Hand-over note after the visit to a border and wildfire watch service.

They need a battery-electric surveillance drone that takes off and lands vertically on rotors and cruises on a wing. It flies out from a clearing, sets down on rough ground, goes on watching from there, and flies home. Their multicopters come back too soon, and their aeroplanes need a strip.

**What they ask for**
- Payload 12 kg, including a stabilised thermal and daylight camera unit. The rest is their own equipment box, hung underneath on four M5 threads at 156 x 88 mm, with 12 V and data.
- 39 kg ready to fly with cameras and full batteries; at most 45 kg at take-off with the box.
- Range 150 km, 2.5 hours in the air, cruise at 90 km/h or more.
- Cameras that look ahead, to both sides and straight down, and turn without unwinding.
- Losing one lift motor in hover must not mean a crash.
- The wing carries 3.8 g, the usual figure for light aeroplanes.
- Touchdown at 1.2 m/s; 200 mm clear above the ground.
- Span up to 4.7 m. Taken apart, nothing longer than 2.3 m, for their pick-up. Two people set it up in 20 minutes.
- Rain showers.
- A stop button in the operator's hand cuts the motors, while the radio link stays on.
- Their field chargers suit 44 V packs.

**Business**
Thirty a year. It is a premium product: performance counts before price, but tooling has to suit thirty.

**Our side**
We have a light-aircraft workshop with machining, welding, joinery and assembly. Suppliers cover castings, forgings, extrusions, sheet metal, moulding, thermoforming, printing, tube bending, springs and circuit boards. We have no composite lay-up and no supplier for it.

**Design reasoning**

**Lift and cruise want different propellers**

Of the 12 kg payload about 2 kg are the cameras, so 10 kg hang underneath. I size the lift for more than the 45 kg asked, because without laminates I expect to run heavy.

A pure multicopter is the simplest answer. Hovering at 39 kg takes about 150 A at 44 V, or 6.6 kW, and three 25 Ah packs hold 3.3 kWh: half an hour. Tilting the lift rotors forward fails on pitch. A 32 x 11 inch propeller at 3,800 rpm advances 0.28 m x 63 rev/s = 18 m/s, below any useful cruise. So the lift rotors stay fixed, and a 22 x 16 inch pusher does the cruising. At 7,200 rpm its pitch speed is 49 m/s, and I expect 125 N of thrust at 28 m/s for short spells, above the motor's rated torque, against 100 N of drag.

Four large lift rotors can't stay level when one stops. Eight on eight arms would crowd the wing. I put eight on four arms, in coaxial pairs. I estimate 105 N at most from each, so 840 N against 520 N for a 53 kg aircraft. Steady hover at that mass asks 5.5 x 65/105 = 3.4 N m of each motor on average. The payload leaves the centre of mass about 25 mm forward, so the front ones need 3.5, their whole rating. With one motor dead, its corner still gives 105 N, and the others balance it with at most about 165 N each, within a pair's 210 N. The surviving motor then runs at its peak torque, so this is for landing only.

**No tail, so balance decides the layout**

A tail far enough back to work would need one more joint to fit the 2.3 m load bed. I take a swept flying wing with downturned tip fins and four elevons. The price is a narrow balance window: the centre of mass must lie ahead of the neutral point, yet near the middle of the rotors. I place the batteries at y -281, -193 and 170 to trim it, for an estimated margin of 3 to 4% of the chord.

With the 10 kg box the rear battery stays out. Taking out the middle one would put the centre of mass behind the neutral point. So a roller switch bonded to the right keel feels the side of each of the two forward packs, and the autopilot refuses take-off when either is missing. The switches close only on a pack, so a broken lead counts as a missing one.

Each elevon has its own servo. Full dynamic pressure at 28 m/s is 480 Pa; on 0.071 m² that is 34 N, acting at most 40 mm behind the hinge, or 1.4 N m. The servo gives 3.2 N m at its peak, and 1.05 rated for the smaller deflections of cruise. Servo arm and horn are both 26 mm, so the torque passes one to one.

**A 4.2 m wing in a 2.3 m load bed**

The wing parts at the pod. Each panel slides 300 mm onto a tube joiner, a pin clocks it, and one M5 screw inside the pod locks it. At 45 kg the root sees about 200 N m per g, so 760 N m at 3.8 g, and 895 N m at the 53 kg I expect with the box. The joiner, 40 x 3 in 7075, has a section modulus of 3,000 mm³ and then bears 298 N/mm², against 540 at break: a factor of 1.8. With a 2 mm wall it would bear about 415, a factor of 1.3, under the 1.5 that an aircraft needs; the thicker wall costs some 0.3 kg. A 30 x 2 tube would see about 775 and break. Its bolt lies fore and aft, on the neutral axis.

Outside the joiner rib the moment falls to about 625 N m. Two 7075 spar caps, there 19 x 2 and 59 mm apart, bear 280 N/mm². Between them stands a plywood web, with aluminium doublers where the joiner's couple enters.

The skins are 0.75 mm ASA, vacuum formed. At thirty sets a year an injection tool for a 1.8 m panel makes no sense, while a forming tool does. Skins this thin would buckle, so I pour rigid foam between the spars as the upper skin closes.

**Arms that carry power and come off by hand**

An arm's worst load is both rotors at full thrust: 210 N at 661 mm from the socket's mouth, or 139 N m. A 35 x 1.5 tube in 6061 bears 110 N/mm² there. A slimmer tube wouldn't take the 31.8 mm connector, which carries two supply pairs and the bus. The arm slides 92 mm into a turned socket, a pin clocks it, and a threaded collar draws it home as the connector mates. Two milled blocks and two 2 mm aluminium plates carry each pair of arms across the pod, so their bending from side to side stays out of the thin plywood. The twist that their sweep brings goes into the keels, at the front through two angle cleats.

The pod is a slotted frame: two 4 mm plywood keels and eight bulkheads, laser cut so that the parts locate each other. ASA shells 1 mm thick are bonded over it, and the belly rises 5% toward its edges as draft for forming. Chin, tail cone and wing tips have wells, ledges and hollow bends that a forming tool can't release, so they are printed in PA12.

The legs are the springs. Per volume, 12 mm glass-fibre rod stores about eleven times what 6061 does before it yields. At 53 kg and 1.2 m/s each leg takes about 13 J, some 3.5 of them from the weight as it sinks, over 317 mm of free length. With a modulus of 40,000 N/mm² that is √(24 x 40,000 x 13,000 / 35,900) = 590 N/mm², which good pultruded rod bears. That is with all four down at once; if two take it all, it is at least 590 x √2 = 830, over the 700 I allow.

**Keeping rotor shake out of the picture**

The camera ball hangs under the nose. Pan and tilt are direct drives, and a slip ring lets pan turn endlessly. The ball weighs roughly 1.2 kg; 5 mm out of balance at 3.8 g asks 0.22 N m, against 0.25 rated. The unit, about 1.9 kg, hangs on four mounts of 7.5 N/mm each, which puts it at 20 Hz. The rotors turn at 45 to 63 Hz.

**Current, and how to stop it**

Eight lift motors at 58 A and the pusher at 140 A make 604 A for seconds. The bought solid-state switch bears 700 A for ten. With the box only two packs fly, and 302 A from each would exceed their 250 A fuses, so the autopilot always holds the controllers to 500 A in all. It takes the excess from the pusher, and the lift motors keep their full 464 A. The switch closes only with the arming plug in and the stop receiver content. Out of the button's radio range that would cut the motors in flight, or strand the aircraft where it has set down to watch. So the autopilot signals the first take-off to the receiver, over a lead of its own. From then until the arming plug is pulled, the receiver is set to open the switch only on a stop it hears, never on silence. A button with a flat battery then stops nothing, so after a landing nobody may go near until the radio link shows the switch open. As drawn, only pulling a plug on the aircraft would then open it, so a second way, such as a command over the radio link, must be added before release. The radio and autopilot have another feed and a backup battery. The motors' supply cables run under the floors, the long signal cables mostly outside the keels, and the arms' supply leads inside their tubes. Motors, controllers, propellers, servos, cameras and packs are bought.

**Assembly and service**

The frame is slotted and bonded in a jig. Bridges and sills follow, then chin, cone and shells; the arm sockets go in through the shells. Wings, arms and camera unit are built at the bench. Nine screws open the top cover; each battery has two captive thumb screws, and four screws free the nose deck with the cameras on it. Propellers go on last, after the motors' directions are checked.

**Against the brief**

- Mass: missed. I estimate 45 kg plus 3 kg of cables against 39, and about 53 kg with the box against 45. Laminated skins and tubes would save only part of the excess, so I must ask the service whether they can work with 48 and 53 kg.
- Payload 12 kg: the lift is there by estimate, at that excess mass, but with nothing to spare in the front motors' steady torque. So it isn't shown until a motor holds 3.5 N m on a hot day; otherwise larger motors are needed. The box must carry its weight about 35 mm behind the middle of its threads, or the centre of mass lies some 30 mm ahead of the rotors' middle; I want 25 at most. The thread pattern, 156 x 88 mm, and the supply, 12 V with data, are met.
- Range and endurance: missed. 150 km against 100 N takes 4.2 kWh before any losses. At 70% efficiency 3.3 kWh gives about 80 km and 50 minutes, less the hover; with the box only two packs fly, so it is at least a third less. The exposed arms and rotors are the price of fixed lift. 2.5 hours would take 2.5 x 2.8 kW / 0.7 = 10 kWh, three times what is aboard, so the service must also say whether the shorter reach is of use.
- Cruise: 28 m/s, or 100 km/h, met by estimate if the propeller reaches 68%: 2.8 kW of thrust power from 5.5 N m x 754 rad/s = 4.1 kW. A thrust test must confirm it.
- Cameras: the travel is met, endless in pan and from 20° up to 110° down. The well's rim may clip the horizon, to be tested. The level view to the sides is missed: the camera that then lies aft has its axis at 368 mm and the rim before it near 330. The unit must hang lower, or the flanks be cut back. Aft, the belly hides everything shallower than about 40° down.
- One motor lost: balanced on paper; yaw to be tested.
- 3.8 g: met by estimate. At 53 kg the joiner holds a factor of 1.8, 540 over 298 N/mm², and the spar caps 1.9, 540 over 280. The wing still needs a load test.
- Touchdown: met on paper on four legs, 590 against 700 N/mm², but missed on two; the rods and their sockets must get thicker. Then to be tested.
- Ground clearance: met, about 233 mm under the front lower propellers. The belly stands at 270, less about 4 as the legs sag, so the box keeps the 200 only if it is no more than 66 mm high. I have to ask its height; a taller one needs longer legs.
- Span 4.2 m: met. Longest piece: met, 2.07 m for the pod with its pusher.
- Twenty-minute set-up, rain and the stop button, the last once the switch has its second way to open: to be tested.
- 44 V charging: met in nominal voltage, with 12 cells in series; whether the chargers end at 50.4 V is a question for the service.
- Price: not costed.

design.py (build123d, millimetres) builds the pieces and their assembly, and ends with product, the parts list, where each made piece names the folder of its shop programs. Its other words: bodies: what moves as one, the first standing still; joins: how the copies of a body hold; joints: a tree, each at 0 in the pose drawn; loops: pins that close a linkage; cables: drawn only; order: each copy with the way it comes from, and how far; show: about six seconds of the product at work; yearly: how many are made in a year; spec: the ratings, loads, sizes and flows of such a product; drives: what moves each axis; tools: tool points with their payload; balances: it walks, flies, swims or balances. Part 1 of 5:

FILE: design.py
"""Hover plane: a swept flying wing that lifts off on four coaxial pairs of rotors. x along the span, y aft, z up."""

import functools
import math

from build123d import *



def sin(degrees):
    return math.sin(math.radians(degrees))


def cos(degrees):
    return math.cos(math.radians(degrees))


def tan(degrees):
    return math.tan(math.radians(degrees))


# ---------------------------------------------------------------- sizes

# Pod lines: y, crown, half width, chine height, half depth of the chine, fullness of the dome, flank, bilge, keel, ovalness of the belly
CROWN, NOSE_Y, TAIL_Y, THRUST_Z = 638, -910, 1040, 560
POD = [(NOSE_Y, 436, 9, 429, 3, 1, 8, 6, 422, 1),
       (-900, 450, 32, 429, 6, 1, 27, 20, 412, 1),
       (-870, 475, 61, 430, 8, 1, 50, 38, 403, 1),
       (-810, 510, 92, 435, 9, 1, 74, 60, 395, 0.9),
       (-740, 541, 115, 442, 10, 1, 97, 84, 370, 0.4),
       (-670, 565, 131, 451, 11, 0.9, 116, 105, 321, 0.1),
       (-590, 588, 146, 462, 12, 0.8, 136, 127, 286, 0),
       (-500, 608, 160, 477, 13, 0.7, 151, 141, 272, 0),
       (-390, 625, 174, 496, 14, 0.55, 156, 145, 270, 0),
       (-280, 635, 191, 516, 18, 0.35, 157, 145, 270, 0),
       (-220, CROWN, 209, 531, 26, 0.2, 157, 145, 270, 0),
       (-140, CROWN, 215, 535, 27, 0.1, 157, 145, 270, 0),
       (-20, CROWN, 215, 529, 22, 0.05, 157, 145, 270, 0),
       (100, CROWN, 206, 518, 9, 0, 157, 145, 270, 0),
       (180, CROWN, 192, 516, 8, 0.1, 157, 145, 270, 0),
       (280, CROWN, 168, 515, 12, 0.4, 156, 144, 272, 0),
       (400, 632, 157, 514, 18, 0.7, 154, 141, 298, 0.1),
       (540, 622, 149, 516, 22, 0.9, 147, 133, 345, 0.25),
       (700, 613, 117, 530, 20, 1, 114, 101, 424, 0.7),
       (860, 607, 78, 548, 14, 1, 76, 66, 486, 0.95),
       (TAIL_Y, THRUST_Z + 42, 42, THRUST_Z, 8, 1, 41, 35, THRUST_Z - 42, 1)]
BELLY_VEE = 0.05  # the belly's rise toward the bilge is the side shells' draft
POD_WALL, POD_BOND, CHIN_WALL, TONGUE_T, LAP = 1, 0.18, 1.7, 4, 12  # shell, bond line to the frame, the chin, and the tongues of chin and tail cone
POD_ROOM = POD_WALL + POD_BOND
SEAM, BUTT = 0.15, 0.09  # half the gap at a trimmed edge, and at one that is bonded edge to edge
COVER_Z, COVER_TILT = 446, 7  # the cover parts just above the chine, on a plane that rises aft
CHIN_END, CONE_START = 362, 1800  # seams across the pod, measured along that plane
SILL_T, SILL_DOWN, SILL_UP, SILL_END = 3.5, 12, 17, 1462  # the cover laps over a sill: its thickness, its reach below and above the seam, and its aft end
SILL_LAND, WELL_LAND = 1.5, 1  # edges that would run out to a feather end in a land
CORD_D, CORD_AT, CORD_SQUEEZE = 3, 12.5, 0.3  # a sponge cord in the sill seals the cover, so far above the seam
COVER_SCREW_Y, COVER_SCREW_AT, COVER_BOSS = (-520, -335, 30, 400), 6, (11, 13)  # along both edges, outside the cord; the bosses' diameter and depth
STRIP_WIDTH, STRIP_T, NOSE_STRIP_T = 30, 1, 0.9  # behind the seams of belly and back, and of the leading edges
DRAIN_D, DRAIN_X, DRAIN_Y = 5, 19, (-410, -130, 220)
NOSE_LUG_AT, NOSE_POST_D, NOSE_PAD_D, NOSE_SEAT = 76, 13, 36, 4  # holds the cover's nose down on the chin
WELL_D, WELL_TOP, WELL_FLANKS = 198, 468, (-785, -660)  # between these y the well breaks through the flanks
PITOT_Z, PITOT_D = 429, 6
POCKET_Y, POCKET_Z, POCKET = -572, 302, (154, 42)  # recess in the belly
RANGER_X, ARMING_X, POWER_X, PAYLOAD_X = -60, -20, 20, 60  # in it: the rangefinder, and the sockets for arming plug, power plug and payload
ARMING_D, RANGER_D = 16, 20
CONE_VENTS = (915, 935, 955)  # cooling air leaves here
SPIDER_Y, SPIDER_LENGTH = 994, 15  # holds the cone on the boom

# Frame
PLY, LIGHT_PLY, KEEL_X, SLOT_PLAY = 4, 3, 90, 0.3  # keels and leg frames; the other bulkheads
HORN_Y, DECK_Z, DECK_T = -655, 472, 3
DECK_LUGS = (-635, -500)
FLOOR_Z, FLOOR_T, FLOOR_TAB = 304, 3, 24
POWER_Y, POWER_LENGTH = -6, 170
TUNNEL_Z = 291  # the drive cables run under the floors
LANE, LANE_Z = 122, 445  # the signal cables run outside the keels, clear of the batteries
LUG_LENGTH, LUG_WIDTH, LUG_HEIGHT, LUG_SEAT, LUG_BOSS = 22, 14, 26, 13, 2
HARD_POINTS, HARD_POINT_LENGTH, HARD_POINT_HOLE = [(x, y) for x in (-78, 78) for y in (-74, 14)], 30, 14  # four M5 for a payload, from the power floor down to the belly's skin
# The batteries trim the aircraft: its centre of mass lies 3 to 4% of the chord ahead of the neutral point, and within 25 of the middle of the rotors
PACK, PACK_Y, PACK_HANDLE = (170, 84, 178), (-281, -193, 170), (108, 14, 60)
PACK_FLOOR, PACK_WINDOW, BAR_WINDOW, BAR_WINDOW_X = PACK[1] + 2, (62, 62), (34, 60), 44
PACK_SCREWS = [(side * (PACK[0] / 2 - 9), side * (PACK[1] / 2 - 9)) for side in (-1, 1)]
PACK_SWITCH, PACK_SWITCH_TOP, PACK_SWITCH_AT = (10, 28, 16), 8, 15  # feels a forward pack through the keel's window: its size, its reach above the window's lower edge, and its place behind the pack's middle

# Arms
ARM_D, ARM_WALL, ARM_SWEEP, ARM_PLAY = 35, 1.5, 30, 0.2
ROTOR_Y, ARM_Z, ARM_LENGTH = (-800, 740), (310, 468), (810, 640)  # front, rear
PIN_PRESS = 0.03  # the holes of pressed pins are reamed so much under size
BLOCK_X, BLOCK = 100, (50, 62, 48)  # the socket's block: along the arm, across, high
BLOCK_BORE, BLOCK_WAIST, BLOCK_SCREWS, BLOCK_TAP = 41, 48, (17, 25.5), 10
BLOCK_GAP, BLOCK_STRAP = 24, 28  # between its screws the block is cut down to two straps: the gap's length, and their width
BRIDGE_T, BRIDGE_SPAN, BRIDGE_WIDTH, BRIDGE_CORNER = 2, 270, 117.8, 30
CLEAT, CLEAT_T, CLEAT_BOLTS, CLEAT_BOLT_Z = (20, 100, 40), 2, (-38, 0, 38), 28  # angles that hang the front bridge on the keels
SOCKET_D, SOCKET_LENGTH, SOCKET_DEPTH, SOCKET_THREAD, COLLAR_PITCH = 45, 146, 92, 20, 1.5
SOCKET_SEAT_D, RELIEF = BLOCK_BORE - 0.06, 4
CHAMBER_D, CHAMBER, CHAMBER_LEAD = 41.5, (68, 118), 0.8  # the arm bears on a land at each end, and the bore is hollowed between them
# Pins in slots clock the socket in its block and the arm in its socket; the connector's halves have a lug each that rides to the end of the same slots
KEY_D, KEY_AT, KEY_SLOT, PLUG_LUG = 5, 6, 18, 8  # the pin, its place from the tube's end, the slot's length, and the lug's
FERRULE_D, FERRULE_LENGTH = 42, 16
COLLAR_D, COLLAR_LENGTH, COLLAR_THREAD, COLLAR_OVERLAP, COLLAR_NECK = 52, 57, 18, 23, 44
COLLAR_GROOVES, GROOVE_WIDTH, GROOVE_DEPTH = (6, 14, 22, 30, 38), 3, 1
SEAL_Z, SEAL_GROOVE_D, SEAL_GROOVE = 48, 38.2, 2.7  # an O-ring in the collar's neck keeps out rain and keeps the collar from shaking loose
STOP_RING_GAP = 25
PLUG_D, PLUG_LENGTH, PLUG_GAP = 31.8, 30, 0.25
MOUNT_IN, MOUNT_OUT, MOUNT_WIDTH, MOUNT_SPINE, MOUNT_PAD, MOUNT_PAD_LENGTH, MOUNT_SPLIT = 86, 57, 40, 20.5, 24, 64, 0.25
MOUNT_BORE, MOUNT_COUNTERBORE_D, MILL_R = ARM_D + 0.04, 8, 4.2
MOUNT_POCKETS, MOUNT_POCKET_WIDTH, MOUNT_POCKET_TOP = ((-82, -58), (-46, -30), (30, 46)), 35.6, 18.5  # between the lands that grip the tube
EAR_V, EAR_R, EAR_TOP = 24.5, 5, 8
EAR_U = MOUNT_OUT - EAR_R
MOUNT_PIN_D, LEAD_HOLE_D, LEAD_NOTCH, LEAD_HOLE_U = 4, 16, 18, -8  # dowel into the tube, and the way out for the supply leads
ESC, ESC_SCREW, ESC_GRIP, ESC_TAP = (60, 44, 14), (26, 18.5), 6, 8
CAP_D, CAP_LENGTH = 54, 24
REACH = [length - MOUNT_OUT + SOCKET_LENGTH - SOCKET_DEPTH - BLOCK[0] / 2 for length in ARM_LENGTH]  # from the motors to the middle of the block
BRIDGE_Y = (ROTOR_Y[0] + REACH[0] * sin(ARM_SWEEP), ROTOR_Y[1] - REACH[1] * sin(ARM_SWEEP))
BRIDGE_BAY = (BRIDGE_WIDTH + SLOT_PLAY) / 2

# Bulkheads, nose to tail: y, height at which they cross the keels, bottom of the large window
BULKHEADS = [(BRIDGE_Y[0] - BRIDGE_BAY - PLY / 2, 410, 352), (BRIDGE_Y[0] + BRIDGE_BAY + LIGHT_PLY / 2, 410, 352), (-94, 390, 322), (82, 400, 322), (262, 400, 322),
             (BRIDGE_Y[1] - BRIDGE_BAY - LIGHT_PLY / 2, 530, 510), (BRIDGE_Y[1] + BRIDGE_BAY + LIGHT_PLY / 2, 530, None), (690, 520, None)]
LEG_FRAMES, WING_FRAMES = (0, 4), (2, 3)
FRAME_T = [PLY if k in LEG_FRAMES else LIGHT_PLY for k in range(len(BULKHEADS))]
WINDOW_WIDTH, WINDOW_ARCH, SIDE_WINDOW = 146, 30, (96, 30)
AFT_WINDOW, AFT_WINDOW_AT, SHOULDER_HOLE_D, SHOULDER_HOLE_AT = (130, 24), (118, 470), 44, (116, 512)
KEEL_TOP = [(HORN_Y, DECK_Z), (-88, DECK_Z), (-82, 578), (-18, 578), (20, 500), (280, 500), (350, 572), (520, 572), (702, 556)]
KEEL_WINDOWS = [(-625, -500, 335, 435), (-450, -368, 385, 452), (-328, -228, 328, 452), (-212, -114, 328, 452), (-72, 62, 328, 468), (102, 232, 328, 480), (284, 352, 335, 480), (395, 473, 362, 420), (517, 668, 470, 540), (517, 570, 400, 452)]

# Motors and propellers: diameter, height, screw circle
LIFT_MOTOR, PUSH_MOTOR = (96, 33, 40), (88, 56, 52)
MOTOR_SHAFT, MOTOR_BEARING = 12, (24, 6)
HUB_D, HUB_T, HUB_PILOT, HUB_CIRCLE, PLATE_T = 36, 12, 10, 23, 3
# Blade of the 32 x 11 inch propeller: radius, chord, thickness, angle
BLADE = [(12, 28, 8.5, 0), (45, 38, 7.5, 11), (85, 60, 7, 19), (135, 72, 6, 18), (200, 66, 5, 13), (270, 54, 4, 9.5), (335, 40, 3, 7.5), (380, 26, 2.2, 6.5), (406, 9, 1.2, 6)]
PUSH_SCALE, PUSH_CHORD, PUSH_ANGLE = 22 / 32, 0.72, 2  # 22 x 16 inch
ROTOR_PHASE = (0, 20, 0, 0, 0, 0, 0, 40)
BOOM_LENGTH, BOOM_WALL, FLANGE_D, FLANGE_T, FLANGE_SLEEVE, FLANGE_SLEEVE_D, FLANGE_BOLT = 555, 1, 70, 4, 30, 41, 21
FLANGE_BORE, FLANGE_SLIT = ARM_D + 0.04, (6, 26)  # the cross bolt draws the slit sleeve shut on the boom
FLANGE_LEAD_D, FLANGE_LEAD_ANGLES, CROSS_HOLE = 7, (250, 270, 290), 4.1
FLANGE_Y = TAIL_Y + 1 + FLANGE_T
# The pusher's controller is screwed into the cone's belly from outside, with its fins in the air that the propeller draws
PUSH_ESC, PUSH_ESC_FLANGE, PUSH_ESC_FINS, PUSH_ESC_SCREWS, PUSH_ESC_SEAT = (44, 64, 16), (52, 84, 3), 12, (36, 74), 7
PUSH_ESC_Y, PUSH_ESC_Z, PUSH_ESC_TILT = 950, 512, 9
PUSH_LEAD_Z, PUSH_LEAD_HOLE = 490, 24  # where its supply passes the tail frame

# Legs
LEG_D, LEG_SPLAY, LEG_LENGTH, FOOT_X, FOOT_R = 12, 19, 377, 230, 7.5
LEG_SEAT = 31  # a leg is bonded into its socket down to the drill's cone
LEG_BLOCK_LENGTH, LEG_BLOCK_T, LEG_BLOCK_OUT, LEG_DEPTH, LEG_BORE = 80, 18, 9, 60, LEG_D + 0.1
LEG_BOLTS, LEG_WINDOW_AT, LEG_WINDOW_D = ((-22, 10), (0, 72)), (-17, 26), 15

# Wing
WING_Z, ROOT_X, PANEL_END = 516, 190, 2030
ROOT_LE, ROOT_CHORD, LE_SWEEP, TE_SWEEP = -280, 460, 12, 7
ROOT_CREST, TIP_CREST, BELLY, PEAK = 51, 32, 15, 0.3  # the section is flat below; its crest lies at this share of the chord
SKIN, WING_BOND = 0.75, 0.15
RIB_X, RIB_T, JOINER_RIB_T = (ROOT_X, 490, 760, 1025, 1215, 1480, 1745, 2005), 3, 4
# At 3.8 g and 53 kg, with 236 N m a g at the root, the caps bear 280 N/mm2 and the joiner 298, against 540 at which they break
SPAR_END, SPAR_T, CAP_T, CAP_WIDTH = 2012, 3, 2, (22, 6)
SPAR_SWEEP = math.degrees(math.atan((1 - PEAK) * tan(LE_SWEEP) + PEAK * tan(TE_SWEEP)))
JOINER_D, JOINER_WALL, JOINER_LENGTH, SLEEVE_D, SLEEVE_WALL = 40, 3, 980, 42, 0.8  # the sleeves only guide the joiner from rib to rib
JOINER_AT, LOCK_AT, WING_PLUG_AT, WING_PIN_AT, STUB_TAB_Z = (-50, 14), (-112, 17), (-2, 10), (42, 5), 2  # y, and height over the chord
WING_PIN_D, WING_PLUG_D, WING_PLUG_FLAT = 8, 18, 8
STUB_WINDOW_AT, STUB_WINDOW, NOSE_WINDOW = (-182, 15), (112, 42), (84, 70)  # lighten the stub rib, and the noses of root and joiner rib
DOUBLER_T, DOUBLER_TENON, DOUBLER_TENON_Z, DOUBLER_HOLE_D, DOUBLER_HOLE_PITCH = 2, 26, 17, 40, 54
NOSE_LAP, FOAM_START, FOAM_CHANNEL = 20, ROOT_X + 30, 16  # how far the nose strip reaches aft; the foam core's inner end, and the way through it for the servo leads
ELEVON_CHORD, ELEVON_R, ELEVON_SKIN, ELEVON_LENGTH, ELEVON_GAP = 80, 14, 0.8, 890, 1
ELEVON_SPAR_D, ELEVON_SPAR_WALL, RIB_PLUG, RIB_SPIGOT = 26, 0.5, 14, 10
SKIN_LIP, REAR_SPAR_AT = 7, 16  # ahead of the hinge line
ROOT_BLOCK, MID_BLOCK, TENON = 30, 24, (14, 12)
HINGE_PIN_D, HINGE_BORE, HINGE_PIN_IN, HINGE_DEPTH = 4, 4.3, 11, 13  # pin, its running hole, and how far each goes into an elevon
# Servo arm, pushrod and horn make a parallelogram on the wing's back, where they stay below its crest
END_FLANGE, HORN_FLANGE, HORN_LENGTH, LINK_LENGTH, LINK_SLOPE, LINK_T = 2, 5, 26, 60, 9, 2
ELEVON_START = MID_BLOCK / 2 + ELEVON_GAP  # from the middle hinge
MID_HINGE = ROOT_BLOCK + ELEVON_GAP + ELEVON_LENGTH + ELEVON_START
TIP_HINGE = MID_HINGE + ELEVON_START + ELEVON_LENGTH + ELEVON_GAP
ELEVON_SKIN_LENGTH = ELEVON_LENGTH - END_FLANGE - HORN_FLANGE - 2 * SEAM
ELEVON_SPAR_LENGTH = ELEVON_SKIN_LENGTH - 2 * RIB_PLUG
HATCH_SIZE, HATCH_OPENING, HATCH_SCREWS, HATCH_RIM, HATCH_T, HATCH_PLAY = (146, 70), (124, 62), (135, 48), 10, 4, 0.4  # flush with the skin
SERVO_CASE, SERVO_AXIS, SERVO_UP, SERVO_DOWN, SERVO_EARS, SERVO_EAR_T, SERVO_HOLES = (40.4, 20), 10.1, 10, 26.7, 54.5, 2.5, (49.5, 10)  # standard servo case
SERVO_ARM_Z = 12.6
SERVO_X, SERVO_Y, SERVO_Z = ELEVON_START + HORN_FLANGE + SERVO_ARM_Z, -LINK_LENGTH * cos(LINK_SLOPE), LINK_LENGTH * sin(LINK_SLOPE)  # from the middle hinge
SERVO_MIDDLE = SERVO_AXIS - SERVO_CASE[0] / 2
HATCH_Y = SERVO_Y + SERVO_MIDDLE
TIP_PIVOT, TIP_BEND, TIP_WALL, TIP_SPIGOT = 2068, 21, 1.8, 12
TIP_TURN = [(22.5, 2, 28, 15, 13.5), (45, 4, 21, 15, 11.5), (67.5, 7, 13, 14, 9.5), (90, 12, 9, 12, 8)]  # angle, setback of the nose, crest, belly, depth at the tail
FIN_DROP, FIN_LE, FIN_CHORD, FIN_SECTION = 241, 315, 165, (6.5, 8, 5.5)

# Turret
TURRET_Y, TURRET_Z, LOOK_DOWN = -710, 368, 25
BALL_R, BALL_WALL, BALL_SIDE, BALL_FACE, BALL_BACK, BALL_PLATE = 93, 2, 71.5, 62, 38, 4
BEZEL, BEZEL_X, BEZEL_T, PANE_T = (126, 72), -4, 2, 3
THERMAL_X, THERMAL_D, DAY_X, DAY_PANE = -33, 62, 1, (53, 54)
VENT_AT, PORT_AT, PORT_D = (30, 48), (30, -48), 15  # the rangefinder looks out below the cameras, clear of the well's rim
CAMERA_SCREW_X, CAMERA_SCREW_Z = (THERMAL_X, 10), 41
LID_CIRCLE, TRACKER, TRACKER_Y = 152, (64, 46, 22), 70
CHEEK_IN, CHEEK_OUT, YOKE_WIDTH, CHEEK_SCREW_Y = 73.5, 80, 56, 32
DAMPER_D, DAMPER_WAIST, DAMPER_H, DAMPER_PITCH, TURRET_PLATE = 15, 9, 15, 80, 100  # turret and avionics tray ride at 20 Hz, under half the rotors' 45 to 63 Hz
CHEEK_D, CHEEK_MOUTH_D = 111.5, 107  # leave a land on the cheeks' rims, and where the shaft's pocket runs out
CABLE_WAY, CABLE_GATE = 10, 15.5  # under the cheek cap; and out of the yoke's boss, where it opens into two screws' wells
PAN_Z = DECK_Z + 2 * DECK_T + DAMPER_H
# The direct drive of pan and of tilt; z runs from the housing's mounting face
HOUSING_D, HOUSING_LENGTH, HOUSING_CIRCLE, BOARD_CIRCLE, DRIVE_TAP, BOARD_TAP = 60, 30, 53, 55, 7, 6
RING_BORE, RING_OD, RING_WIDTH = 30, 42, 7
STATOR_D, STATOR_Z, STATOR_STACK, STATOR_BORE, WINDING_LENGTH, ROTOR_BORE = 50, 14.5, 8, 35, 16, 26
ROTOR_Z = STATOR_Z - 2
SHAFT_OUT, SHAFT_D, SHAFT_BORE, SHAFT_CIRCLE, SHAFT_TAP, MAGNET_Z, MAGNET_BORE, MAGNET_T, SHAFT_PILOT = 7.5, 33.5, 13, 22, 8.5, 26, 18, 2, 1.5
DRIVE_BOARD_D, DRIVE_BOARD_HOLE, BOARD_T = 62, 13.4, 1.6
TILT_SINK = 1  # the heads of the tilt housing's screws pass the yoke's cheek
PHASE_CIRCLE, PHASE_ANGLES, PHASE_HOLE = 42, (250, 270, 290), 1.75
IDLER_BORE, IDLER_OD, IDLER_WIDTH, IDLER_X, BUSH_D, BUSH_LIP = 17, 26, 5, 65.5, 30, 1
# The idle bearing is pressed on the trunnion at the bench, and passes the yoke's cheek with it
TRUNNION_D, TRUNNION_PILOT, TRUNNION_NECK, TRUNNION_BORE, TRUNNION_FLANGE, TRUNNION_T, TRUNNION_CIRCLE = 26.5, 6, 19.5, 10, 42, 3, 35

# Electrics. Units: length, width, height; each has two ears on its length
COMPUTER, RADIO, BACKUP, AUTOPILOT, SWITCH, FUSES = (110, 52, 26), (64, 46, 22), (110, 40, 40), (70, 42, 24), (70, 44, 24), (136, 44, 22)
CONVERTER, STOP_RECEIVER = (50, 44, 20), (50, 36, 16)
EAR, EAR_T = 8, 2
COMPUTER_AT, RADIO_AT, BACKUP_AT, AERIAL_AT = (0, -624), (-38, -564), (0, -508), (50, -564)
CONVERTER_AT, STOP_RECEIVER_AT = (35, 0), (-35, 0)  # on the front bridge
SWITCH_AT, FUSES_AT = (0, -36), (0, 54)  # on the power floor; the switch stands between the two bus bars
BAR, BAR_X, BAR_Y, BAR_POSTS, BAR_TERMINALS, TERMINAL_D, POST_H = (100, 16, 8), 56, -32, 84, (-24, -8, 8, 24), 6, 20
CABLE_LUG, CABLE_LUG_D, CABLE_LUG_T = (12, 20), 10, 1.5  # from the screw to the barrel, and the barrel's height
HOOD, HOOD_WALL, HOOD_FEET = (106, 32, 42), 2, ((-12, -16), (12, -16))
TRAY, TRAY_Y, TRAY_POSTS, STANDOFF_H = (170, 96, 2), 26, (152, 76), 90
TRAY_Z = FLOOR_Z + FLOOR_T + STANDOFF_H + DAMPER_H
POWER_BOARD, POWER_BOARD_HOLES, POWER_BOARD_X, BOARD_LIFT, AUTOPILOT_X = (90, 92), (80, 82), -24, 8, 46
POWER_PLUGS = {"supply": (22, -38), "backup": (-2, -38), "nose": (-24, -38), "left wing": (-38, -8), "right wing": (38, -8), "autopilot": (38, 22)}
DRIVE_PLUGS = {"supply": (11, 18.5), "next": (-11, 18.5)}

CLEAR = {2.2: 2.4, 2.5: 2.7, 2.9: 3.2, 3: 3.4, 4: 4.5, 5: 5.5}
PILOT = {2.2: 1.75, 2.9: 2.3, 3.5: 2.8}
PITCH = {2.5: 0.45, 3: 0.5, 4: 0.7, 5: 0.8, 6: 1, 8: 1.25}
CLINCH = {3: (4.2, 6.3, 1.5), 5: (6.4, 8.7, 2)}  # hole, body, height

UP, DOWN = (Align.CENTER, Align.CENTER, Align.MIN), (Align.CENTER, Align.CENTER, Align.MAX)
FLIP = Rot(180, 0, 0)
COVER = Plane((0, NOSE_Y, COVER_Z), x_dir=(1, 0, 0), z_dir=(0, -sin(COVER_TILT), cos(COVER_TILT)))  # the pod's shells are drawn from this plane


# ---------------------------------------------------------------- helpers

def block(x0, x1, y0, y1, z0, z1):
    return Solid.make_box(x1 - x0, y1 - y0, z1 - z0, Plane((x0, y0, z0)))


def rod(d, a, b):
    way = Vector(b) - Vector(a)
    return Solid.make_cylinder(d / 2, way.length, Plane(a, z_dir=way))


def tapped(d, at, way, depth):
    """A blind thread, and the drilled run-out under it."""
    at, way = Vector(at), Vector(way)
    return rod(d, at, at + way * depth) + rod(d - PITCH[d], at, at + way * (depth + 2 * PITCH[d]))


def ball_slice(r, start, end):
    """What is revolved about X to give a ball between two planes."""
    return Face(Wire.make_circle(r)) & (Pos((start + end) / 2, r) * Face.make_rect(end - start, 2 * r))


def circle_of(d, count=4, start=45):
    return [(d / 2 * cos(start + 360 * k / count), d / 2 * sin(start + 360 * k / count)) for k in range(count)]


def corners(x, y):
    return [(i * x / 2, j * y / 2) for i in (-1, 1) for j in (-1, 1)]


def ears(unit, at=(0, 0)):
    return [(at[0] + side * (unit[0] + EAR) / 2, at[1]) for side in (-1, 1)]


def half_section(outside, bore=None):
    """What is revolved about Z: outside and bore as (diameter, z), both rising."""
    bore = bore or [(0, outside[0][1]), (0, outside[-1][1])]
    return Plane.XZ * Face(Wire.make_polygon([(d / 2, z) for d, z in outside + bore[::-1]]))


def outline(curves):
    """A face from lines (two points) and Bezier curves (four); the gaps between them are closed straight."""
    edges = []
    for curve, following in zip(curves, curves[1:] + curves[:1]):
        edges.append(Edge.make_line(*curve) if len(curve) == 2 else Edge.make_bezier(*curve))
        if math.dist(curve[-1], following[0]) > 1e-6:
            edges.append(Edge.make_line(curve[-1], following[0]))
    return Face(Wire(edges))


def mirrored(piece, about=Plane.YZ):
    with BuildPart() as other:
        add(mirror(piece, about, mode=Mode.PRIVATE))
    return other.part


def other_side(place, flip):
    """The mirror image of a place, for a piece that is symmetric (or mirrored) along its own axis flip."""
    plane = Plane(place)
    origin, x, z = (Vector(-v.X, v.Y, v.Z) for v in (plane.origin, plane.x_dir, plane.z_dir))
    return Plane(origin, x_dir=-x if flip == "x" else x, z_dir=-z if flip == "z" else z).location


def both(place, flip):
    return [place, other_side(place, flip)]


def point(place, x=0, y=0, z=0):
    return (place * Pos(x, y, z)).position


def heading(place, x=0, y=0, z=0):
    return (point(place, x, y, z) - point(place)).normalized()


# ---------------------------------------------------------------- frames of reference

# Right front, left front, right rear, left rear: the origin lies between the motors, X points outward
ARMS = [Pos(side * (BLOCK_X + REACH[end] * cos(ARM_SWEEP)), ROTOR_Y[end], ARM_Z[end]) * Rot(0, 0, 90 - side * (90 - aft * ARM_SWEEP))
        for end, aft in enumerate((-1, 1)) for side in (1, -1)]
ARM_BLOCKS = [arm * Pos(-REACH[k // 2], 0, 0) for k, arm in enumerate(ARMS)]
ALONG = Rot(0, 90, 0)  # lays a round piece's axis along X
# The legs: the origin is the middle of the foot, Y runs up the leg
LEGS = [place for k in LEG_FRAMES for place in both(Pos(FOOT_X, BULKHEADS[k][0] - (PLY + LEG_BLOCK_T) / 2, FOOT_R) * Rot(90, 0, 0) * Rot(0, 0, LEG_SPLAY), "z")]
LEG_BLOCKS = [leg * Pos(0, LEG_LENGTH - LEG_DEPTH, 0) for leg in LEGS]
WING = Pos(0, 0, WING_Z)
HINGE = Pos(ROOT_X, ROOT_LE + ROOT_CHORD - ELEVON_CHORD / cos(TE_SWEEP), 0) * Rot(0, 0, TE_SWEEP)  # in the wing: X along the elevons' hinge
SPAR = Pos(ROOT_X, ROOT_LE + PEAK * ROOT_CHORD, 0) * Rot(0, 0, SPAR_SWEEP)  # in the wing: X along the main spar
TURRET = Pos(0, TURRET_Y, TURRET_Z)
BALL = TURRET * Rot(LOOK_DOWN, 0, 0)
NOSE = Pos(ROOT_X, ROOT_LE, 0) * Rot(0, 0, LE_SWEEP)  # in the wing: X along the leading edge
PUSH_CONTROLLER = Pos(0, PUSH_ESC_Y, PUSH_ESC_Z) * Rot(PUSH_ESC_TILT, 0, 0) * FLIP  # on its seat: Z points out, Y forward
BARS_ON_FLOOR = [Pos(side * BAR_X, BAR_Y) * Rot(0, 0, 90 * side) for side in (-1, 1)]  # plus and minus: X along the bar, Y toward the switch


# ---------------------------------------------------------------- pod

POD_RATES = [[(v - u) / (b[0] - a[0]) for u, v in zip(a, b)] for a, b in zip(POD, POD[1:])]
POD_SLOPES = [POD_RATES[0], *([2 * p * q / (p + q) if p * q > 0 else 0 for p, q in zip(a, b)] for a, b in zip(POD_RATES, POD_RATES[1:])), POD_RATES[-1]]
POD_STATIONS = [NOSE_Y + (TAIL_Y - NOSE_Y) * (k / 69) ** 1.6 for k in range(70)]
POD_SPANS = 11  # of the curve from crown to keel


@functools.cache
def pod_net(y):
    """The control points of the half section at y, on fair lines through the rows."""
    k = min(max(sum(row[0] <= y for row in POD) - 1, 0), len(POD) - 2)
    h = POD[k + 1][0] - POD[k][0]
    t = (y - POD[k][0]) / h
    _, crown, wide, chine, edge, full, flank, bilge, keel, oval = (
        (1 + 2 * t) * (1 - t) ** 2 * a + t * (1 - t) ** 2 * h * p + t * t * (3 - 2 * t) * b + t * t * (t - 1) * h * q
        for a, b, p, q in zip(POD[k], POD[k + 1], POD_SLOPES[k], POD_SLOPES[k + 1]))
    dome, pit = crown - chine - edge, chine - edge - 0.4 * (wide - flank)
    upper = [(0, crown + 0.025 * dome), (0.36 * wide, crown - 0.05 * dome), ((0.64 + 0.04 * full) * wide, crown - (0.56 - 0.3 * full) * dome),
             ((0.82 + 0.08 * full) * wide, crown - (0.95 - 0.33 * full) * dome), (wide, chine + edge), (wide, chine - edge)]
    tub = [(flank, pit), (0.9 * flank + 0.1 * bilge, 0.8 * pit + 0.2 * keel), (0.2 * flank + 0.8 * bilge, 0.15 * pit + 0.85 * keel),
           (bilge, keel + BELLY_VEE * bilge), (0.6 * bilge, keel + 0.6 * BELLY_VEE * bilge), (0, keel - 0.2 * BELLY_VEE * bilge)]
    bowl = [(wide * cos(a), chine - edge - (chine - edge - keel) * sin(a)) for a in range(15, 91, 15)]
    half = upper + [(p[0] + oval * (q[0] - p[0]), p[1] + oval * (q[1] - p[1])) for p, q in zip(tub, bowl)]
    return [(-x, z) for x, z in half[2:0:-1]] + half + [(-x, z) for x, z in half[-2:-4:-1]]


def pod_point(y, u, wall=0):
    """A point of the skin at y, u spans down from the crown, or of the face that lies wall inside it."""
    k, t = math.floor(u), u % 1
    shares = ((1 - t) ** 3, 3 * t ** 3 - 6 * t * t + 4, -3 * t ** 3 + 3 * t * t + 3 * t + 1, t ** 3)
    x, z = (sum(share * p[i] for share, p in zip(shares, pod_net(y)[k + 1:k + 5])) / 6 for i in (0, 1))
    if not wall:
        return Vector(x, y, z)
    inward = pod_inward(y, u)
    return Vector(x, y, z) + Vector(inward.X, 0, inward.Z) * (wall / (1 - inward.Y ** 2))


def pod_inward(y, u):
    return (pod_point(y + 0.5, u) - pod_point(y - 0.5, u)).cross(pod_point(y, u + 0.01) - pod_point(y, u - 0.01)).normalized()


def pod_ring(y, wall):
    half = [pod_point(y, k / 3, wall) for k in range(3 * POD_SPANS + 1)]
    return [Vector(-p.X, p.Y, p.Z) for p in half[:0:-1]] + half[:-1]


def closed_curve(points):
    return Wire([Edge.make_spline(points, periodic=True, parameters=list(range(len(points) + 1)))])


@functools.cache
def pod_body(wall=0):
    """The pod as one solid, or the room inside a wall, in the cover's frame."""
    stations = [y for y in POD_STATIONS if y >= NOSE_Y + 3 * wall]
    return Solid.make_loft([closed_curve([COVER.to_local_coords(p) for p in pod_ring(y, wall)]) for y in stations])


def in_cover(solid):
    return COVER.location.inverse() * solid


def pod_section(plane, wall=POD_ROOM):
    """The room for a frame, in that plane's own axes."""
    return plane.to_local_coords(((COVER.location * pod_body(wall)) & (plane * Face.make_rect(3000, 3000))).faces()[0])


def below_cover(start, end, top=0, bottom=-500):
    return block(-250, 250, start, end, bottom, top)


def inside_rim(inset):
    """What lies so far inside the cover's edge, which runs along the parting plane and over the stub ribs."""
    return block(inset - STUB_X, STUB_X - inset, -10, 2000, inset, 300)


def span_where(passed, low, high):
    """The place between two spans from which on a test holds."""
    for _ in range(20):
        middle = (low + high) / 2
        low, high = (low, middle) if passed(middle) else (middle, high)
    return low


def belly_at(y, wall, x=KEEL_X + PLY / 2):
    """The height of the belly's inside, under a keel or at another x."""
    return pod_point(y, span_where(lambda u: pod_point(y, u, wall).X < x, 5, POD_SPANS), wall).Z


def cover_seat(y):
    """Where a screw's head bears on the cover's right edge; Z points out."""
    u = span_where(lambda u: COVER.to_local_coords(pod_point(y, u)).Z < COVER_SCREW_AT or pod_point(y, u).X > STUB_X - COVER_SCREW_AT, 0, 4.5)
    return Plane(pod_point(y, u), z_dir=-pod_inward(y, u)).location


STUB_X, INSERT_SINK = ROOT_X - PLY - 0.1, POD_ROOM + 0.15
COVER_SEATS = [seat for y in COVER_SCREW_Y for seat in both(cover_seat(y), "x")]
COVER_HOLES = [(CLEAR[4], point(seat, 0, 0, 2), point(seat, 0, 0, -6)) for seat in COVER_SEATS]
BELLY_HOLES = [*((DRAIN_D, DRAIN_X, y) for y in DRAIN_Y), *((HARD_POINT_HOLE, x, POWER_Y + y) for x, y in HARD_POINTS if x > 0)]
SHELL_HOLES = [*((SOCKET_D + 2, point(ARM_BLOCKS[k], 90), point(ARM_BLOCKS[k], 15)) for k in (0, 2)),
               *((LEG_D + 2, point(LEGS[k], 0, 265), point(LEGS[k], 0, 320)) for k in (0, 2)),
               *((d, Vector(x, y, 265), Vector(x, y, 285)) for d, x, y in BELLY_HOLES)]  # diameter, from, to
SILL_JOINTS = [CHIN_END + LAP + (SILL_END - CHIN_END - LAP) * k / 3 for k in range(4)]  # in lengths that fit the printer


@functools.cache
def cord_way():
    """Points all round the cover's rim, from the nose aft on the right and back on the left."""
    dome = pod_body(POD_WALL + (0.5 - CORD_SQUEEZE) * CORD_D) & (inside_rim(CORD_AT) & block(0, ROOT_X, -10, 2000, 0, 300))
    rim = Wire([edge for edge in dome.faces().filter_by(GeomType.BSPLINE)[0].edges() if edge.center().X > 1])
    right = sorted(rim.positions([(k + 0.5) / 100 for k in range(100)]), key=lambda p: p.Y)
    return right + [Vector(-p.X, p.Y, p.Z) for p in right[::-1]]


def along_cord(d, start, end, short=0):
    """A round bar between two of these points, counted on round the rim; it may end a little short."""
    points, rings = cord_way() * 3, []
    for k in range(start, end + 1):
        ahead = (points[k + 1] - points[k - 1]).normalized()
        rings.append(Wire.make_circle(d / 2, Plane(points[k] - ahead * short * (k == end), x_dir=ahead.cross(Vector(0, 0, 1)), z_dir=ahead)))
    return Solid.make_loft(rings)


def cord_groove(start, end):
    """The lengths of the groove that pass between two cuts across the pod."""
    near = [start - 30 < p.Y < end + 30 for p in cord_way()] * 2
    return [along_cord(CORD_D + 0.2, k, near.index(False, k) - 1) for k in range(len(near) // 2) if near[k] and not near[k - 1]]


def make_cover_seal():
    with BuildPart() as seal:
        add(along_cord(CORD_D, len(cord_way()) // 4, len(cord_way()) * 5 // 4, 0.2))  # its ends meet beside the right wing
    return seal.part


def over_inner_edge():
    """What a sill gives up, so that its upper edge is blunt."""
    plan = section(pod_body(POD_ROOM + SILL_T + 0.1), Plane.XY.offset(SILL_UP - SILL_LAND), mode=Mode.PRIVATE)
    return extrude(plan, 2 * SILL_LAND, dir=(0, 0, 1), mode=Mode.PRIVATE) & (Pos(0, 0, -SILL_LAND - 1) * inside_rim(SILL_UP))


def under_outer_edge():
    """Likewise at its lower edge, where the pod's back is flat."""
    plan = section(pod_body(POD_WALL), Plane.XY.offset(SILL_LAND - SILL_DOWN), mode=Mode.PRIVATE)
    return below_cover(0, 2000, SILL_LAND - SILL_DOWN, -2 * SILL_DOWN) - extrude(plan, SILL_DOWN, dir=(0, 0, -1), mode=Mode.PRIVATE)


def beside_stub_rib():
    """And where the chine runs out into the wing's stub."""
    side = section(pod_body(POD_ROOM + SILL_T + 0.1), Plane.YZ.offset(STUB_X - SILL_LAND), mode=Mode.PRIVATE)
    return extrude(side, 2 * SILL_LAND, dir=(1, 0, 0), mode=Mode.PRIVATE)


def make_sill(k, left=0):
    """A length of the ledge inside the shells' rim, with the cord's groove and bosses for the cover's screws."""
    start, end = SILL_JOINTS[k] + BUTT, SILL_JOINTS[k + 1] - BUTT
    seats = [seat for seat in map(in_cover, COVER_SEATS) if start < seat.position.Y < end and seat.position.X > left]
    with BuildPart() as sill:
        add(pod_body(POD_ROOM) & (block(left, STUB_X, start, end, -SILL_DOWN, 200) - inside_rim(SILL_UP)))
        add(pod_body(POD_ROOM + SILL_T), mode=Mode.SUBTRACT)
        add(over_inner_edge(), mode=Mode.SUBTRACT)
        add(under_outer_edge() if k else beside_stub_rib(), mode=Mode.SUBTRACT)
        add([seat * rod(COVER_BOSS[0], (0, 0, -POD_ROOM - 1.5), (0, 0, -COVER_BOSS[1])) for seat in seats])
        add([seat * rod(5, (0, 0, 0), (0, 0, 1.5 - COVER_BOSS[1])) for seat in seats], mode=Mode.SUBTRACT)  # M4 inserts
        add(cord_groove(start, end), mode=Mode.SUBTRACT)
    return sill.part


@functools.cache
def make_right_front_sill():
    return make_sill(0)


@functools.cache
def make_right_middle_sill():
    return make_sill(1)


def make_left_front_sill():
    return mirrored(make_right_front_sill())


def make_left_middle_sill():
    return mirrored(make_right_middle_sill())


def make_rear_sill():
    return make_sill(2, -STUB_X)


def make_belly_strip():  # both side shells are bonded onto it where they meet
    def across(y):
        outer, inner = ([COVER.to_local_coords(Vector(x, y, belly_at(y, wall, abs(x)))) for x in (k * STRIP_WIDTH / 4 for k in range(-2, 3))] for wall in (POD_ROOM, POD_ROOM + STRIP_T))
        return Wire([Edge.make_spline(outer), Edge.make_line(outer[-1], inner[-1]), Edge.make_spline(inner[::-1]), Edge.make_line(inner[0], outer[0])])

    with BuildPart() as strip:
        add(Solid.make_loft([across(y) for y in POD_STATIONS if POCKET_Y < y < SPIDER_Y]))
        add(below_cover(CHIN_END + LAP + 1, CONE_START - LAP - 1), mode=Mode.INTERSECT)
    return strip.part


def make_back_strip():  # likewise behind the cover
    with BuildPart() as strip:
        add(pod_body(POD_ROOM) & block(-STRIP_WIDTH / 2, STRIP_WIDTH / 2, SILL_END + 1, CONE_START - LAP - 1, -120, 0))
        add(pod_body(POD_ROOM + STRIP_T), mode=Mode.SUBTRACT)
    return strip.part


def make_top_cover():
    with BuildPart() as cover:
        add(pod_body())
        add(block(SEAM - ROOT_X, ROOT_X - SEAM, -10, 2000, 2 * SEAM, 300), mode=Mode.INTERSECT)
        add(pod_body(POD_WALL), mode=Mode.SUBTRACT)
        add([in_cover(rod(*hole)) for hole in COVER_HOLES], mode=Mode.SUBTRACT)
    return cover.part


def nose_rod(d, start, end):
    return rod(d, (0, NOSE_LUG_AT, start), (0, NOSE_LUG_AT, end))


def make_nose_lug():  # bonded under the cover's nose; a screw from below draws it down on the chin's pillar
    with BuildPart() as lug:
        add(pod_body(POD_ROOM) & nose_rod(NOSE_PAD_D, 0, 80))
        add((pod_body(POD_ROOM + TONGUE_T) & nose_rod(2 * NOSE_PAD_D, -1, 80)) - nose_rod(NOSE_POST_D, -1, 80), mode=Mode.SUBTRACT)
        add(nose_rod(5, 0, 10), mode=Mode.SUBTRACT)  # M4 insert
    return lug.part


@functools.cache
def make_right_shell():
    with BuildPart() as shell:
        add(pod_body())
        add(block(BUTT, ROOT_X - SEAM, CHIN_END + SEAM, CONE_START - SEAM, -500, 0), mode=Mode.INTERSECT)
        add(pod_body(POD_WALL) & block(-10, 300, CHIN_END - 10, CONE_START + 10, -500, 10), mode=Mode.SUBTRACT)
        add([in_cover(rod(*hole)) for hole in SHELL_HOLES], mode=Mode.SUBTRACT)
    return shell.part


def make_left_shell():
    return mirrored(make_right_shell())


def under_well_rim():
    """Seen from the side: what the flanks give up, so that the well's rim has a land."""
    stations = [WELL_FLANKS[0] + (WELL_FLANKS[1] - WELL_FLANKS[0]) * k / 25 for k in range(26)]
    rim = [(y, belly_at(y, 0, math.sqrt((WELL_D / 2) ** 2 - (y - TURRET_Y) ** 2) + WELL_LAND)) for y in stations]
    with BuildPart() as waste:
        with BuildSketch(Plane.YZ):
            with BuildLine():
                Spline(rim)
                Polyline(rim[-1], (WELL_FLANKS[1], 250), (WELL_FLANKS[0], 250), rim[0])
            make_face()
        extrude(amount=WELL_D, both=True)
    return waste.part


def make_chin():
    """The underside of the nose, with the turret's well, a sill for the cover and a tongue that the side shells close on."""
    seam, rim = CHIN_END - SEAM, under_well_rim()
    with BuildPart() as room:
        add(pod_body(CHIN_WALL) & below_cover(-10, seam - LAP, -SILL_DOWN))
        add(pod_body(POD_ROOM + SILL_T) & below_cover(-10, seam - LAP, 2 * SILL_UP, -SILL_DOWN))
        add(pod_body(POD_ROOM + TONGUE_T) & below_cover(seam - LAP, seam + 2 * LAP, 2 * SILL_UP))
        for solid in (rod(WELL_D + 2 * CHIN_WALL, (0, TURRET_Y, 250), (0, TURRET_Y, WELL_TOP)),
                      rod(PITOT_D + 6, (0, NOSE_Y, PITOT_Z), (0, NOSE_Y + 30, PITOT_Z)),
                      block(-POCKET[0] / 2 - 2, POCKET[0] / 2 + 2, POCKET_Y - POCKET[1] / 2 - 2, POCKET_Y + POCKET[1] / 2 + 2, 250, POCKET_Z + 3),
                      *(block(x - 6, x + 6, HORN_Y - 22, HORN_Y + 12, 400, 430) for x in (-KEEL_X, KEEL_X))):  # forks on the keels' horns
            add(in_cover(solid), mode=Mode.SUBTRACT)
        add(nose_rod(NOSE_POST_D, -80, 0), mode=Mode.SUBTRACT)
    with BuildPart() as chin:
        add(pod_body() & below_cover(-10, seam))
        add(pod_body(POD_ROOM) & (below_cover(-10, seam + LAP, SILL_UP) - below_cover(-10, seam)))
        add(room.part, mode=Mode.SUBTRACT)
        add(over_inner_edge(), mode=Mode.SUBTRACT)
        for solid in (rod(WELL_D, (0, TURRET_Y, 240), (0, TURRET_Y, WELL_TOP + 2)), rim,
                      rod(PITOT_D + 0.3, (0, NOSE_Y - 5, PITOT_Z), (0, NOSE_Y + 35, PITOT_Z)),
                      block(-POCKET[0] / 2, POCKET[0] / 2, POCKET_Y - POCKET[1] / 2, POCKET_Y + POCKET[1] / 2, 240, POCKET_Z),
                      *(rod((RANGER_D if x == RANGER_X else ARMING_D) + 0.3, (x, POCKET_Y, 290), (x, POCKET_Y, 310)) for x in (RANGER_X, ARMING_X, POWER_X, PAYLOAD_X)),
                      *(block(x - (PLY + SLOT_PLAY) / 2, x + (PLY + SLOT_PLAY) / 2, HORN_Y - 0.1, HORN_Y + 14, 398, 432) for x in (-KEEL_X, KEEL_X))):
            add(in_cover(solid), mode=Mode.SUBTRACT)
        add([nose_rod(9, -80, -NOSE_SEAT), nose_rod(CLEAR[4], -NOSE_SEAT, 1)], mode=Mode.SUBTRACT)
        add(cord_groove(0, seam + LAP), mode=Mode.SUBTRACT)
    return chin.part


def at_controller(size, grow, start, end):
    return PUSH_CONTROLLER * block(-size[0] / 2 - grow, size[0] / 2 + grow, -size[1] / 2 - grow, size[1] / 2 + grow, start, end)


def make_tail_cone():
    seam, hub_y, hub_end, bolt_y = CONE_START + SEAM, SPIDER_Y, SPIDER_Y + SPIDER_LENGTH, FLANGE_Y - FLANGE_T - FLANGE_BOLT
    with BuildPart() as room:
        add(pod_body(POD_ROOM) & below_cover(seam + LAP, 2100))
        add(pod_body(POD_ROOM + TONGUE_T) & below_cover(seam - 2 * LAP, seam + LAP))
        for solid in (block(-80, 80, TAIL_Y - 3, TAIL_Y + 5, 480, 640),  # end wall
                      block(-1.5, 1.5, hub_y, hub_end, THRUST_Z, 640), block(-90, 90, hub_y, hub_end, THRUST_Z - 1.5, THRUST_Z + 1.5),  # spider on the boom
                      rod(ARM_D + 6, (0, hub_y, THRUST_Z), (0, hub_end, THRUST_Z)), at_controller(PUSH_ESC_FLANGE, 2.5, -PUSH_ESC_SEAT, 30)):
            add(in_cover(solid), mode=Mode.SUBTRACT)
    with BuildSketch(Plane.YZ) as vents:
        with Locations([(y, THRUST_Z - 8) for y in CONE_VENTS]):
            SlotOverall(44, 8, rotation=90)
        with Locations((bolt_y, THRUST_Z)):
            Circle(7)  # a driver reaches the flange's bolt
    vents = extrude(vents.sketch, 100, both=True)
    with BuildPart() as cone:
        add(pod_body() & below_cover(seam, 2100))
        add(pod_body(POD_ROOM) & below_cover(seam - LAP, seam))
        add(room.part, mode=Mode.SUBTRACT)
        for solid in (rod(ARM_D + 0.3, (0, hub_y - 5, THRUST_Z), (0, hub_end + 5, THRUST_Z)), rod(FLANGE_D - 6, (0, TAIL_Y - 6, THRUST_Z), (0, TAIL_Y + 6, THRUST_Z)), vents,
                      at_controller(PUSH_ESC_FLANGE, 0.3, 0, 30), at_controller(PUSH_ESC, 0.3, -PUSH_ESC_SEAT - 1, 1),
                      *(PUSH_CONTROLLER * rod(4, (x, y, 1), (x, y, -PUSH_ESC_SEAT - 1)) for x, y in corners(*PUSH_ESC_SCREWS))):  # M3 inserts
            add(in_cover(solid), mode=Mode.SUBTRACT)
    return cone.part


# ---------------------------------------------------------------- frame. Flat pieces are centred on their thickness

CLEAT_Z = ARM_Z[0] + BLOCK[2] / 2 + BRIDGE_T  # the top of the front bridge
FLOORS = [*((y, PACK_FLOOR) for y in PACK_Y), (POWER_Y, POWER_LENGTH)]

def make_keel():
    """Drawn in y and z."""
    belly = [(y, belly_at(y, POD_ROOM + TONGUE_T + 1.5)) for y in (HORN_Y, -600, -550, -500)] + [(y, belly_at(y, POD_ROOM + 0.3)) for y in (-470, -390, 180, 280, 350, 430, 550, 630, KEEL_TOP[-1][0])]
    with BuildPart() as keel:
        with BuildSketch():
            Polygon(belly + KEEL_TOP[::-1], align=None)
            for y0, y1, z0, z1 in KEEL_WINDOWS:
                with Locations(((y0 + y1) / 2, (z0 + z1) / 2)):
                    RectangleRounded(y1 - y0, z1 - z0, 18, mode=Mode.SUBTRACT)
            for (y, cross, _), t in zip(BULKHEADS, FRAME_T):
                with Locations((y, cross)):
                    Rectangle(t + SLOT_PLAY, 200, align=(Align.CENTER, Align.MIN), mode=Mode.SUBTRACT)
            height = BLOCK[2] + 2 * BRIDGE_T + SLOT_PLAY
            with Locations(list(zip(BRIDGE_Y, ARM_Z))):  # the arm bridges slide in from the side, their screw heads through the reliefs
                Rectangle(BRIDGE_WIDTH + SLOT_PLAY, height, mode=Mode.SUBTRACT)
                Rectangle(76, height + 8, mode=Mode.SUBTRACT)
            with Locations((BRIDGE_Y[0], ARM_Z[0])):
                Rectangle(76, 60, align=(Align.CENTER, Align.MAX), mode=Mode.SUBTRACT)
            with Locations([(BRIDGE_Y[0] + y, CLEAT_Z + CLEAT_BOLT_Z) for y in CLEAT_BOLTS]):
                Circle(CLEAR[4] / 2, mode=Mode.SUBTRACT)
            with Locations([(y + side * length / 4, FLOOR_Z + FLOOR_T / 2) for y, length in FLOORS for side in (-1, 1)]):
                Rectangle(FLOOR_TAB + SLOT_PLAY, FLOOR_T + SLOT_PLAY, mode=Mode.SUBTRACT)
            with Locations([(y, DECK_Z) for y in DECK_LUGS]):
                Rectangle(LUG_LENGTH + SLOT_PLAY, 2 * LUG_SEAT, mode=Mode.SUBTRACT)
            with Locations((JOINER_AT[0], WING_Z + JOINER_AT[1])):
                Circle((SLEEVE_D + SLOT_PLAY) / 2, mode=Mode.SUBTRACT)
        extrude(amount=PLY / 2, both=True)
    return keel.part


def sill_notches(y):
    """What the frame at y gives up to the sills."""
    seam = COVER_Z + (y - NOSE_Y) * tan(COVER_TILT)
    with BuildSketch() as notches:
        with Locations((0, seam - SILL_DOWN - 1)):
            Rectangle(500, 200, align=(Align.CENTER, Align.MIN))
        with Locations((0, seam + SILL_UP + 1)):
            Rectangle(2 * (STUB_X - SILL_UP - 1), 200, align=(Align.CENTER, Align.MIN), mode=Mode.SUBTRACT)
        add(pod_section(Plane.XZ.offset(-y), POD_ROOM + SILL_T + 1), mode=Mode.SUBTRACT)
    return notches.sketch


def make_bulkhead(k):
    """Drawn in x and z; both faces fit the pod."""
    (y, cross, sill), t = BULKHEADS[k], FRAME_T[k]
    bottom, top = pod_point(y, POD_SPANS, POD_ROOM).Z, pod_point(y, 0, POD_ROOM).Z
    notches = sill_notches(y) if k < 7 else None
    with BuildPart() as bulkhead:
        with BuildSketch():
            add(pod_section(Plane.XZ.offset(t / 2 - y)))
            add(pod_section(Plane.XZ.offset(-y - t / 2)), mode=Mode.INTERSECT)
            if k in WING_FRAMES:
                Rectangle(2 * (ROOT_X - PLY), 2 * CROWN + 20, mode=Mode.INTERSECT)
                with Locations((0, WING_Z + STUB_TAB_Z)):
                    Rectangle(2 * ROOT_X - 1, 12)  # tabs into the stub ribs
            with Locations((-KEEL_X, cross), (KEEL_X, cross)):
                Rectangle(PLY + SLOT_PLAY, 300, align=(Align.CENTER, Align.MAX), mode=Mode.SUBTRACT)
            if sill:
                with Locations((0, sill)):
                    RectangleRounded(WINDOW_WIDTH, top - WINDOW_ARCH - sill, 30, align=(Align.CENTER, Align.MIN), mode=Mode.SUBTRACT)
            else:
                with Locations((0, THRUST_Z)):
                    Circle((ARM_D + SLOT_PLAY) / 2, mode=Mode.SUBTRACT)
            if k < 5:  # for the signal cables; higher where a leg's socket stands
                with Locations([(side * LANE, LANE_Z if k in LEG_FRAMES else 420) for side in (-1, 1)]):
                    SlotOverall(*SIDE_WINDOW, rotation=90, mode=Mode.SUBTRACT)
            if k in (1, 2, 3):
                with Locations([(side * SHOULDER_HOLE_AT[0], SHOULDER_HOLE_AT[1]) for side in (-1, 1)]):
                    Circle(SHOULDER_HOLE_D / 2, mode=Mode.SUBTRACT)
            if k in (5, 6):
                with Locations([(side * AFT_WINDOW_AT[0], AFT_WINDOW_AT[1]) for side in (-1, 1)]):
                    SlotOverall(*AFT_WINDOW, rotation=90, mode=Mode.SUBTRACT)
            if k in (2, 3, 4):
                with Locations((0, TUNNEL_Z)):
                    SlotOverall(104, 20, mode=Mode.SUBTRACT)
            if k in (1, 5, 6):
                with Locations((0, ARM_Z[k > 1])):
                    SlotOverall(130, BLOCK[2], mode=Mode.SUBTRACT)  # to the arm sockets
            if k in (5, 6):
                with Locations((0, bottom + 20)):
                    RectangleRounded(WINDOW_WIDTH - 16, ARM_Z[1] - 62 - bottom, 24, align=(Align.CENTER, Align.MIN), mode=Mode.SUBTRACT)
            if k == 7:
                with Locations((0, PUSH_LEAD_Z)):
                    Circle(PUSH_LEAD_HOLE / 2, mode=Mode.SUBTRACT)
                with Locations((0, top - STRIP_T - 3)):  # for the back's strip
                    Rectangle(STRIP_WIDTH + 1, 10, align=(Align.CENTER, Align.MIN), mode=Mode.SUBTRACT)
            if k in (6, 7):
                with Locations((-52, THRUST_Z - 10), (52, THRUST_Z - 10)):
                    Circle(20, mode=Mode.SUBTRACT)
            if k in LEG_FRAMES:
                with Locations([(p.X, p.Z) for socket in LEG_BLOCKS[:2] for p in (point(socket, *bolt) for bolt in LEG_BOLTS)]):
                    Circle(CLEAR[4] / 2, mode=Mode.SUBTRACT)
            with Locations((0, belly_at(y + t / 2, POD_ROOM + STRIP_T + 0.5, STRIP_WIDTH / 2))):  # for the belly's strip
                Rectangle(STRIP_WIDTH + 1, 10, align=(Align.CENTER, Align.MAX), mode=Mode.SUBTRACT)
            if notches:
                add(notches, mode=Mode.SUBTRACT)
        extrude(amount=t / 2, both=True)
    return bulkhead.part


def make_front_leg_frame():
    return make_bulkhead(0)


def make_front_arm_frame():
    return make_bulkhead(1)


def make_joiner_frame():
    return make_bulkhead(2)


def make_wing_pin_frame():
    return make_bulkhead(3)


def make_rear_leg_frame():
    return make_bulkhead(4)


def make_rear_arm_frame():
    return make_bulkhead(5)


def make_boom_frame():
    return make_bulkhead(6)


def make_tail_frame():
    return make_bulkhead(7)


def wing_plug_hole():
    """A flat on top clocks the connector."""
    with BuildSketch() as hole:
        Circle((WING_PLUG_D + SLOT_PLAY) / 2)
        with Locations((0, WING_PLUG_FLAT + 0.05)):
            Rectangle(WING_PLUG_D, 5, align=(Align.CENTER, Align.MIN), mode=Mode.SUBTRACT)
    return hole.sketch


def make_stub_rib():
    """Closes the pod's wing stub; drawn in y and the height over the chord."""
    with BuildPart() as rib:
        with BuildSketch():
            add(pod_section(Plane(WING * Plane.YZ.offset(ROOT_X - SEAM).location)))
            for at, d in ((JOINER_AT, SLEEVE_D + SLOT_PLAY), (LOCK_AT, CLEAR[5]), (WING_PIN_AT, WING_PIN_D + 0.2)):
                with Locations(at):
                    Circle(d / 2, mode=Mode.SUBTRACT)
            with Locations(WING_PLUG_AT):
                add(wing_plug_hole(), mode=Mode.SUBTRACT)
            with Locations([(BULKHEADS[k][0], STUB_TAB_Z) for k in WING_FRAMES]):
                Rectangle(LIGHT_PLY + SLOT_PLAY, 12 + SLOT_PLAY, mode=Mode.SUBTRACT)
            with Locations(STUB_WINDOW_AT):
                SlotOverall(*STUB_WINDOW, mode=Mode.SUBTRACT)
        extrude(amount=PLY / 2, both=True)
    return rib.part


def make_lug():
    """Straddles a keel's edge and takes an M4 insert, for the nose deck."""
    with BuildPart() as lug:
        with Locations((0, 0, -LUG_BOSS)):
            Box(LUG_LENGTH, LUG_WIDTH, LUG_HEIGHT - LUG_BOSS, align=DOWN)
        chamfer(lug.edges().group_by(Axis.Z)[-1], 1)
        Cylinder(5.5, LUG_BOSS, align=DOWN)
        with Locations((0, 0, -LUG_SEAT)):
            Box(LUG_LENGTH, PLY + SLOT_PLAY, LUG_HEIGHT, align=DOWN, mode=Mode.SUBTRACT)
        Hole(2.5, 10)
    return lug.part


def floor_sketch(length):
    with BuildSketch() as floor:
        RectangleRounded(2 * KEEL_X - PLY - SLOT_PLAY, length, 3)
        with GridLocations(0, length / 2, 1, 2):
            Rectangle(2 * KEEL_X + PLY, FLOOR_TAB)
    return floor.sketch


def make_battery_floor():
    with BuildPart() as floor:
        with BuildSketch():
            add(floor_sketch(PACK_FLOOR))
            with GridLocations(72, 0, 2, 1):
                RectangleRounded(*PACK_WINDOW, 12, mode=Mode.SUBTRACT)
            with Locations(PACK_SCREWS):
                Circle(CLINCH[5][0] / 2, mode=Mode.SUBTRACT)
        extrude(amount=FLOOR_T / 2, both=True)
    return floor.part


def on_bars(spots):
    return [(p.X, p.Y) for bar in BARS_ON_FLOOR for p in (point(bar, *spot) for spot in spots)]


FLOOR_CLINCH = [(SWITCH_AT[0], SWITCH_AT[1] + y) for y, _ in ears(SWITCH)] + ears(FUSES, FUSES_AT) + on_bars(HOOD_FEET)
FLOOR_POSTS = on_bars([(side * BAR_POSTS / 2, 0) for side in (-1, 1)])
FLOOR_STANDOFFS = [(x, y + TRAY_Y - POWER_Y) for x, y in corners(*TRAY_POSTS)]
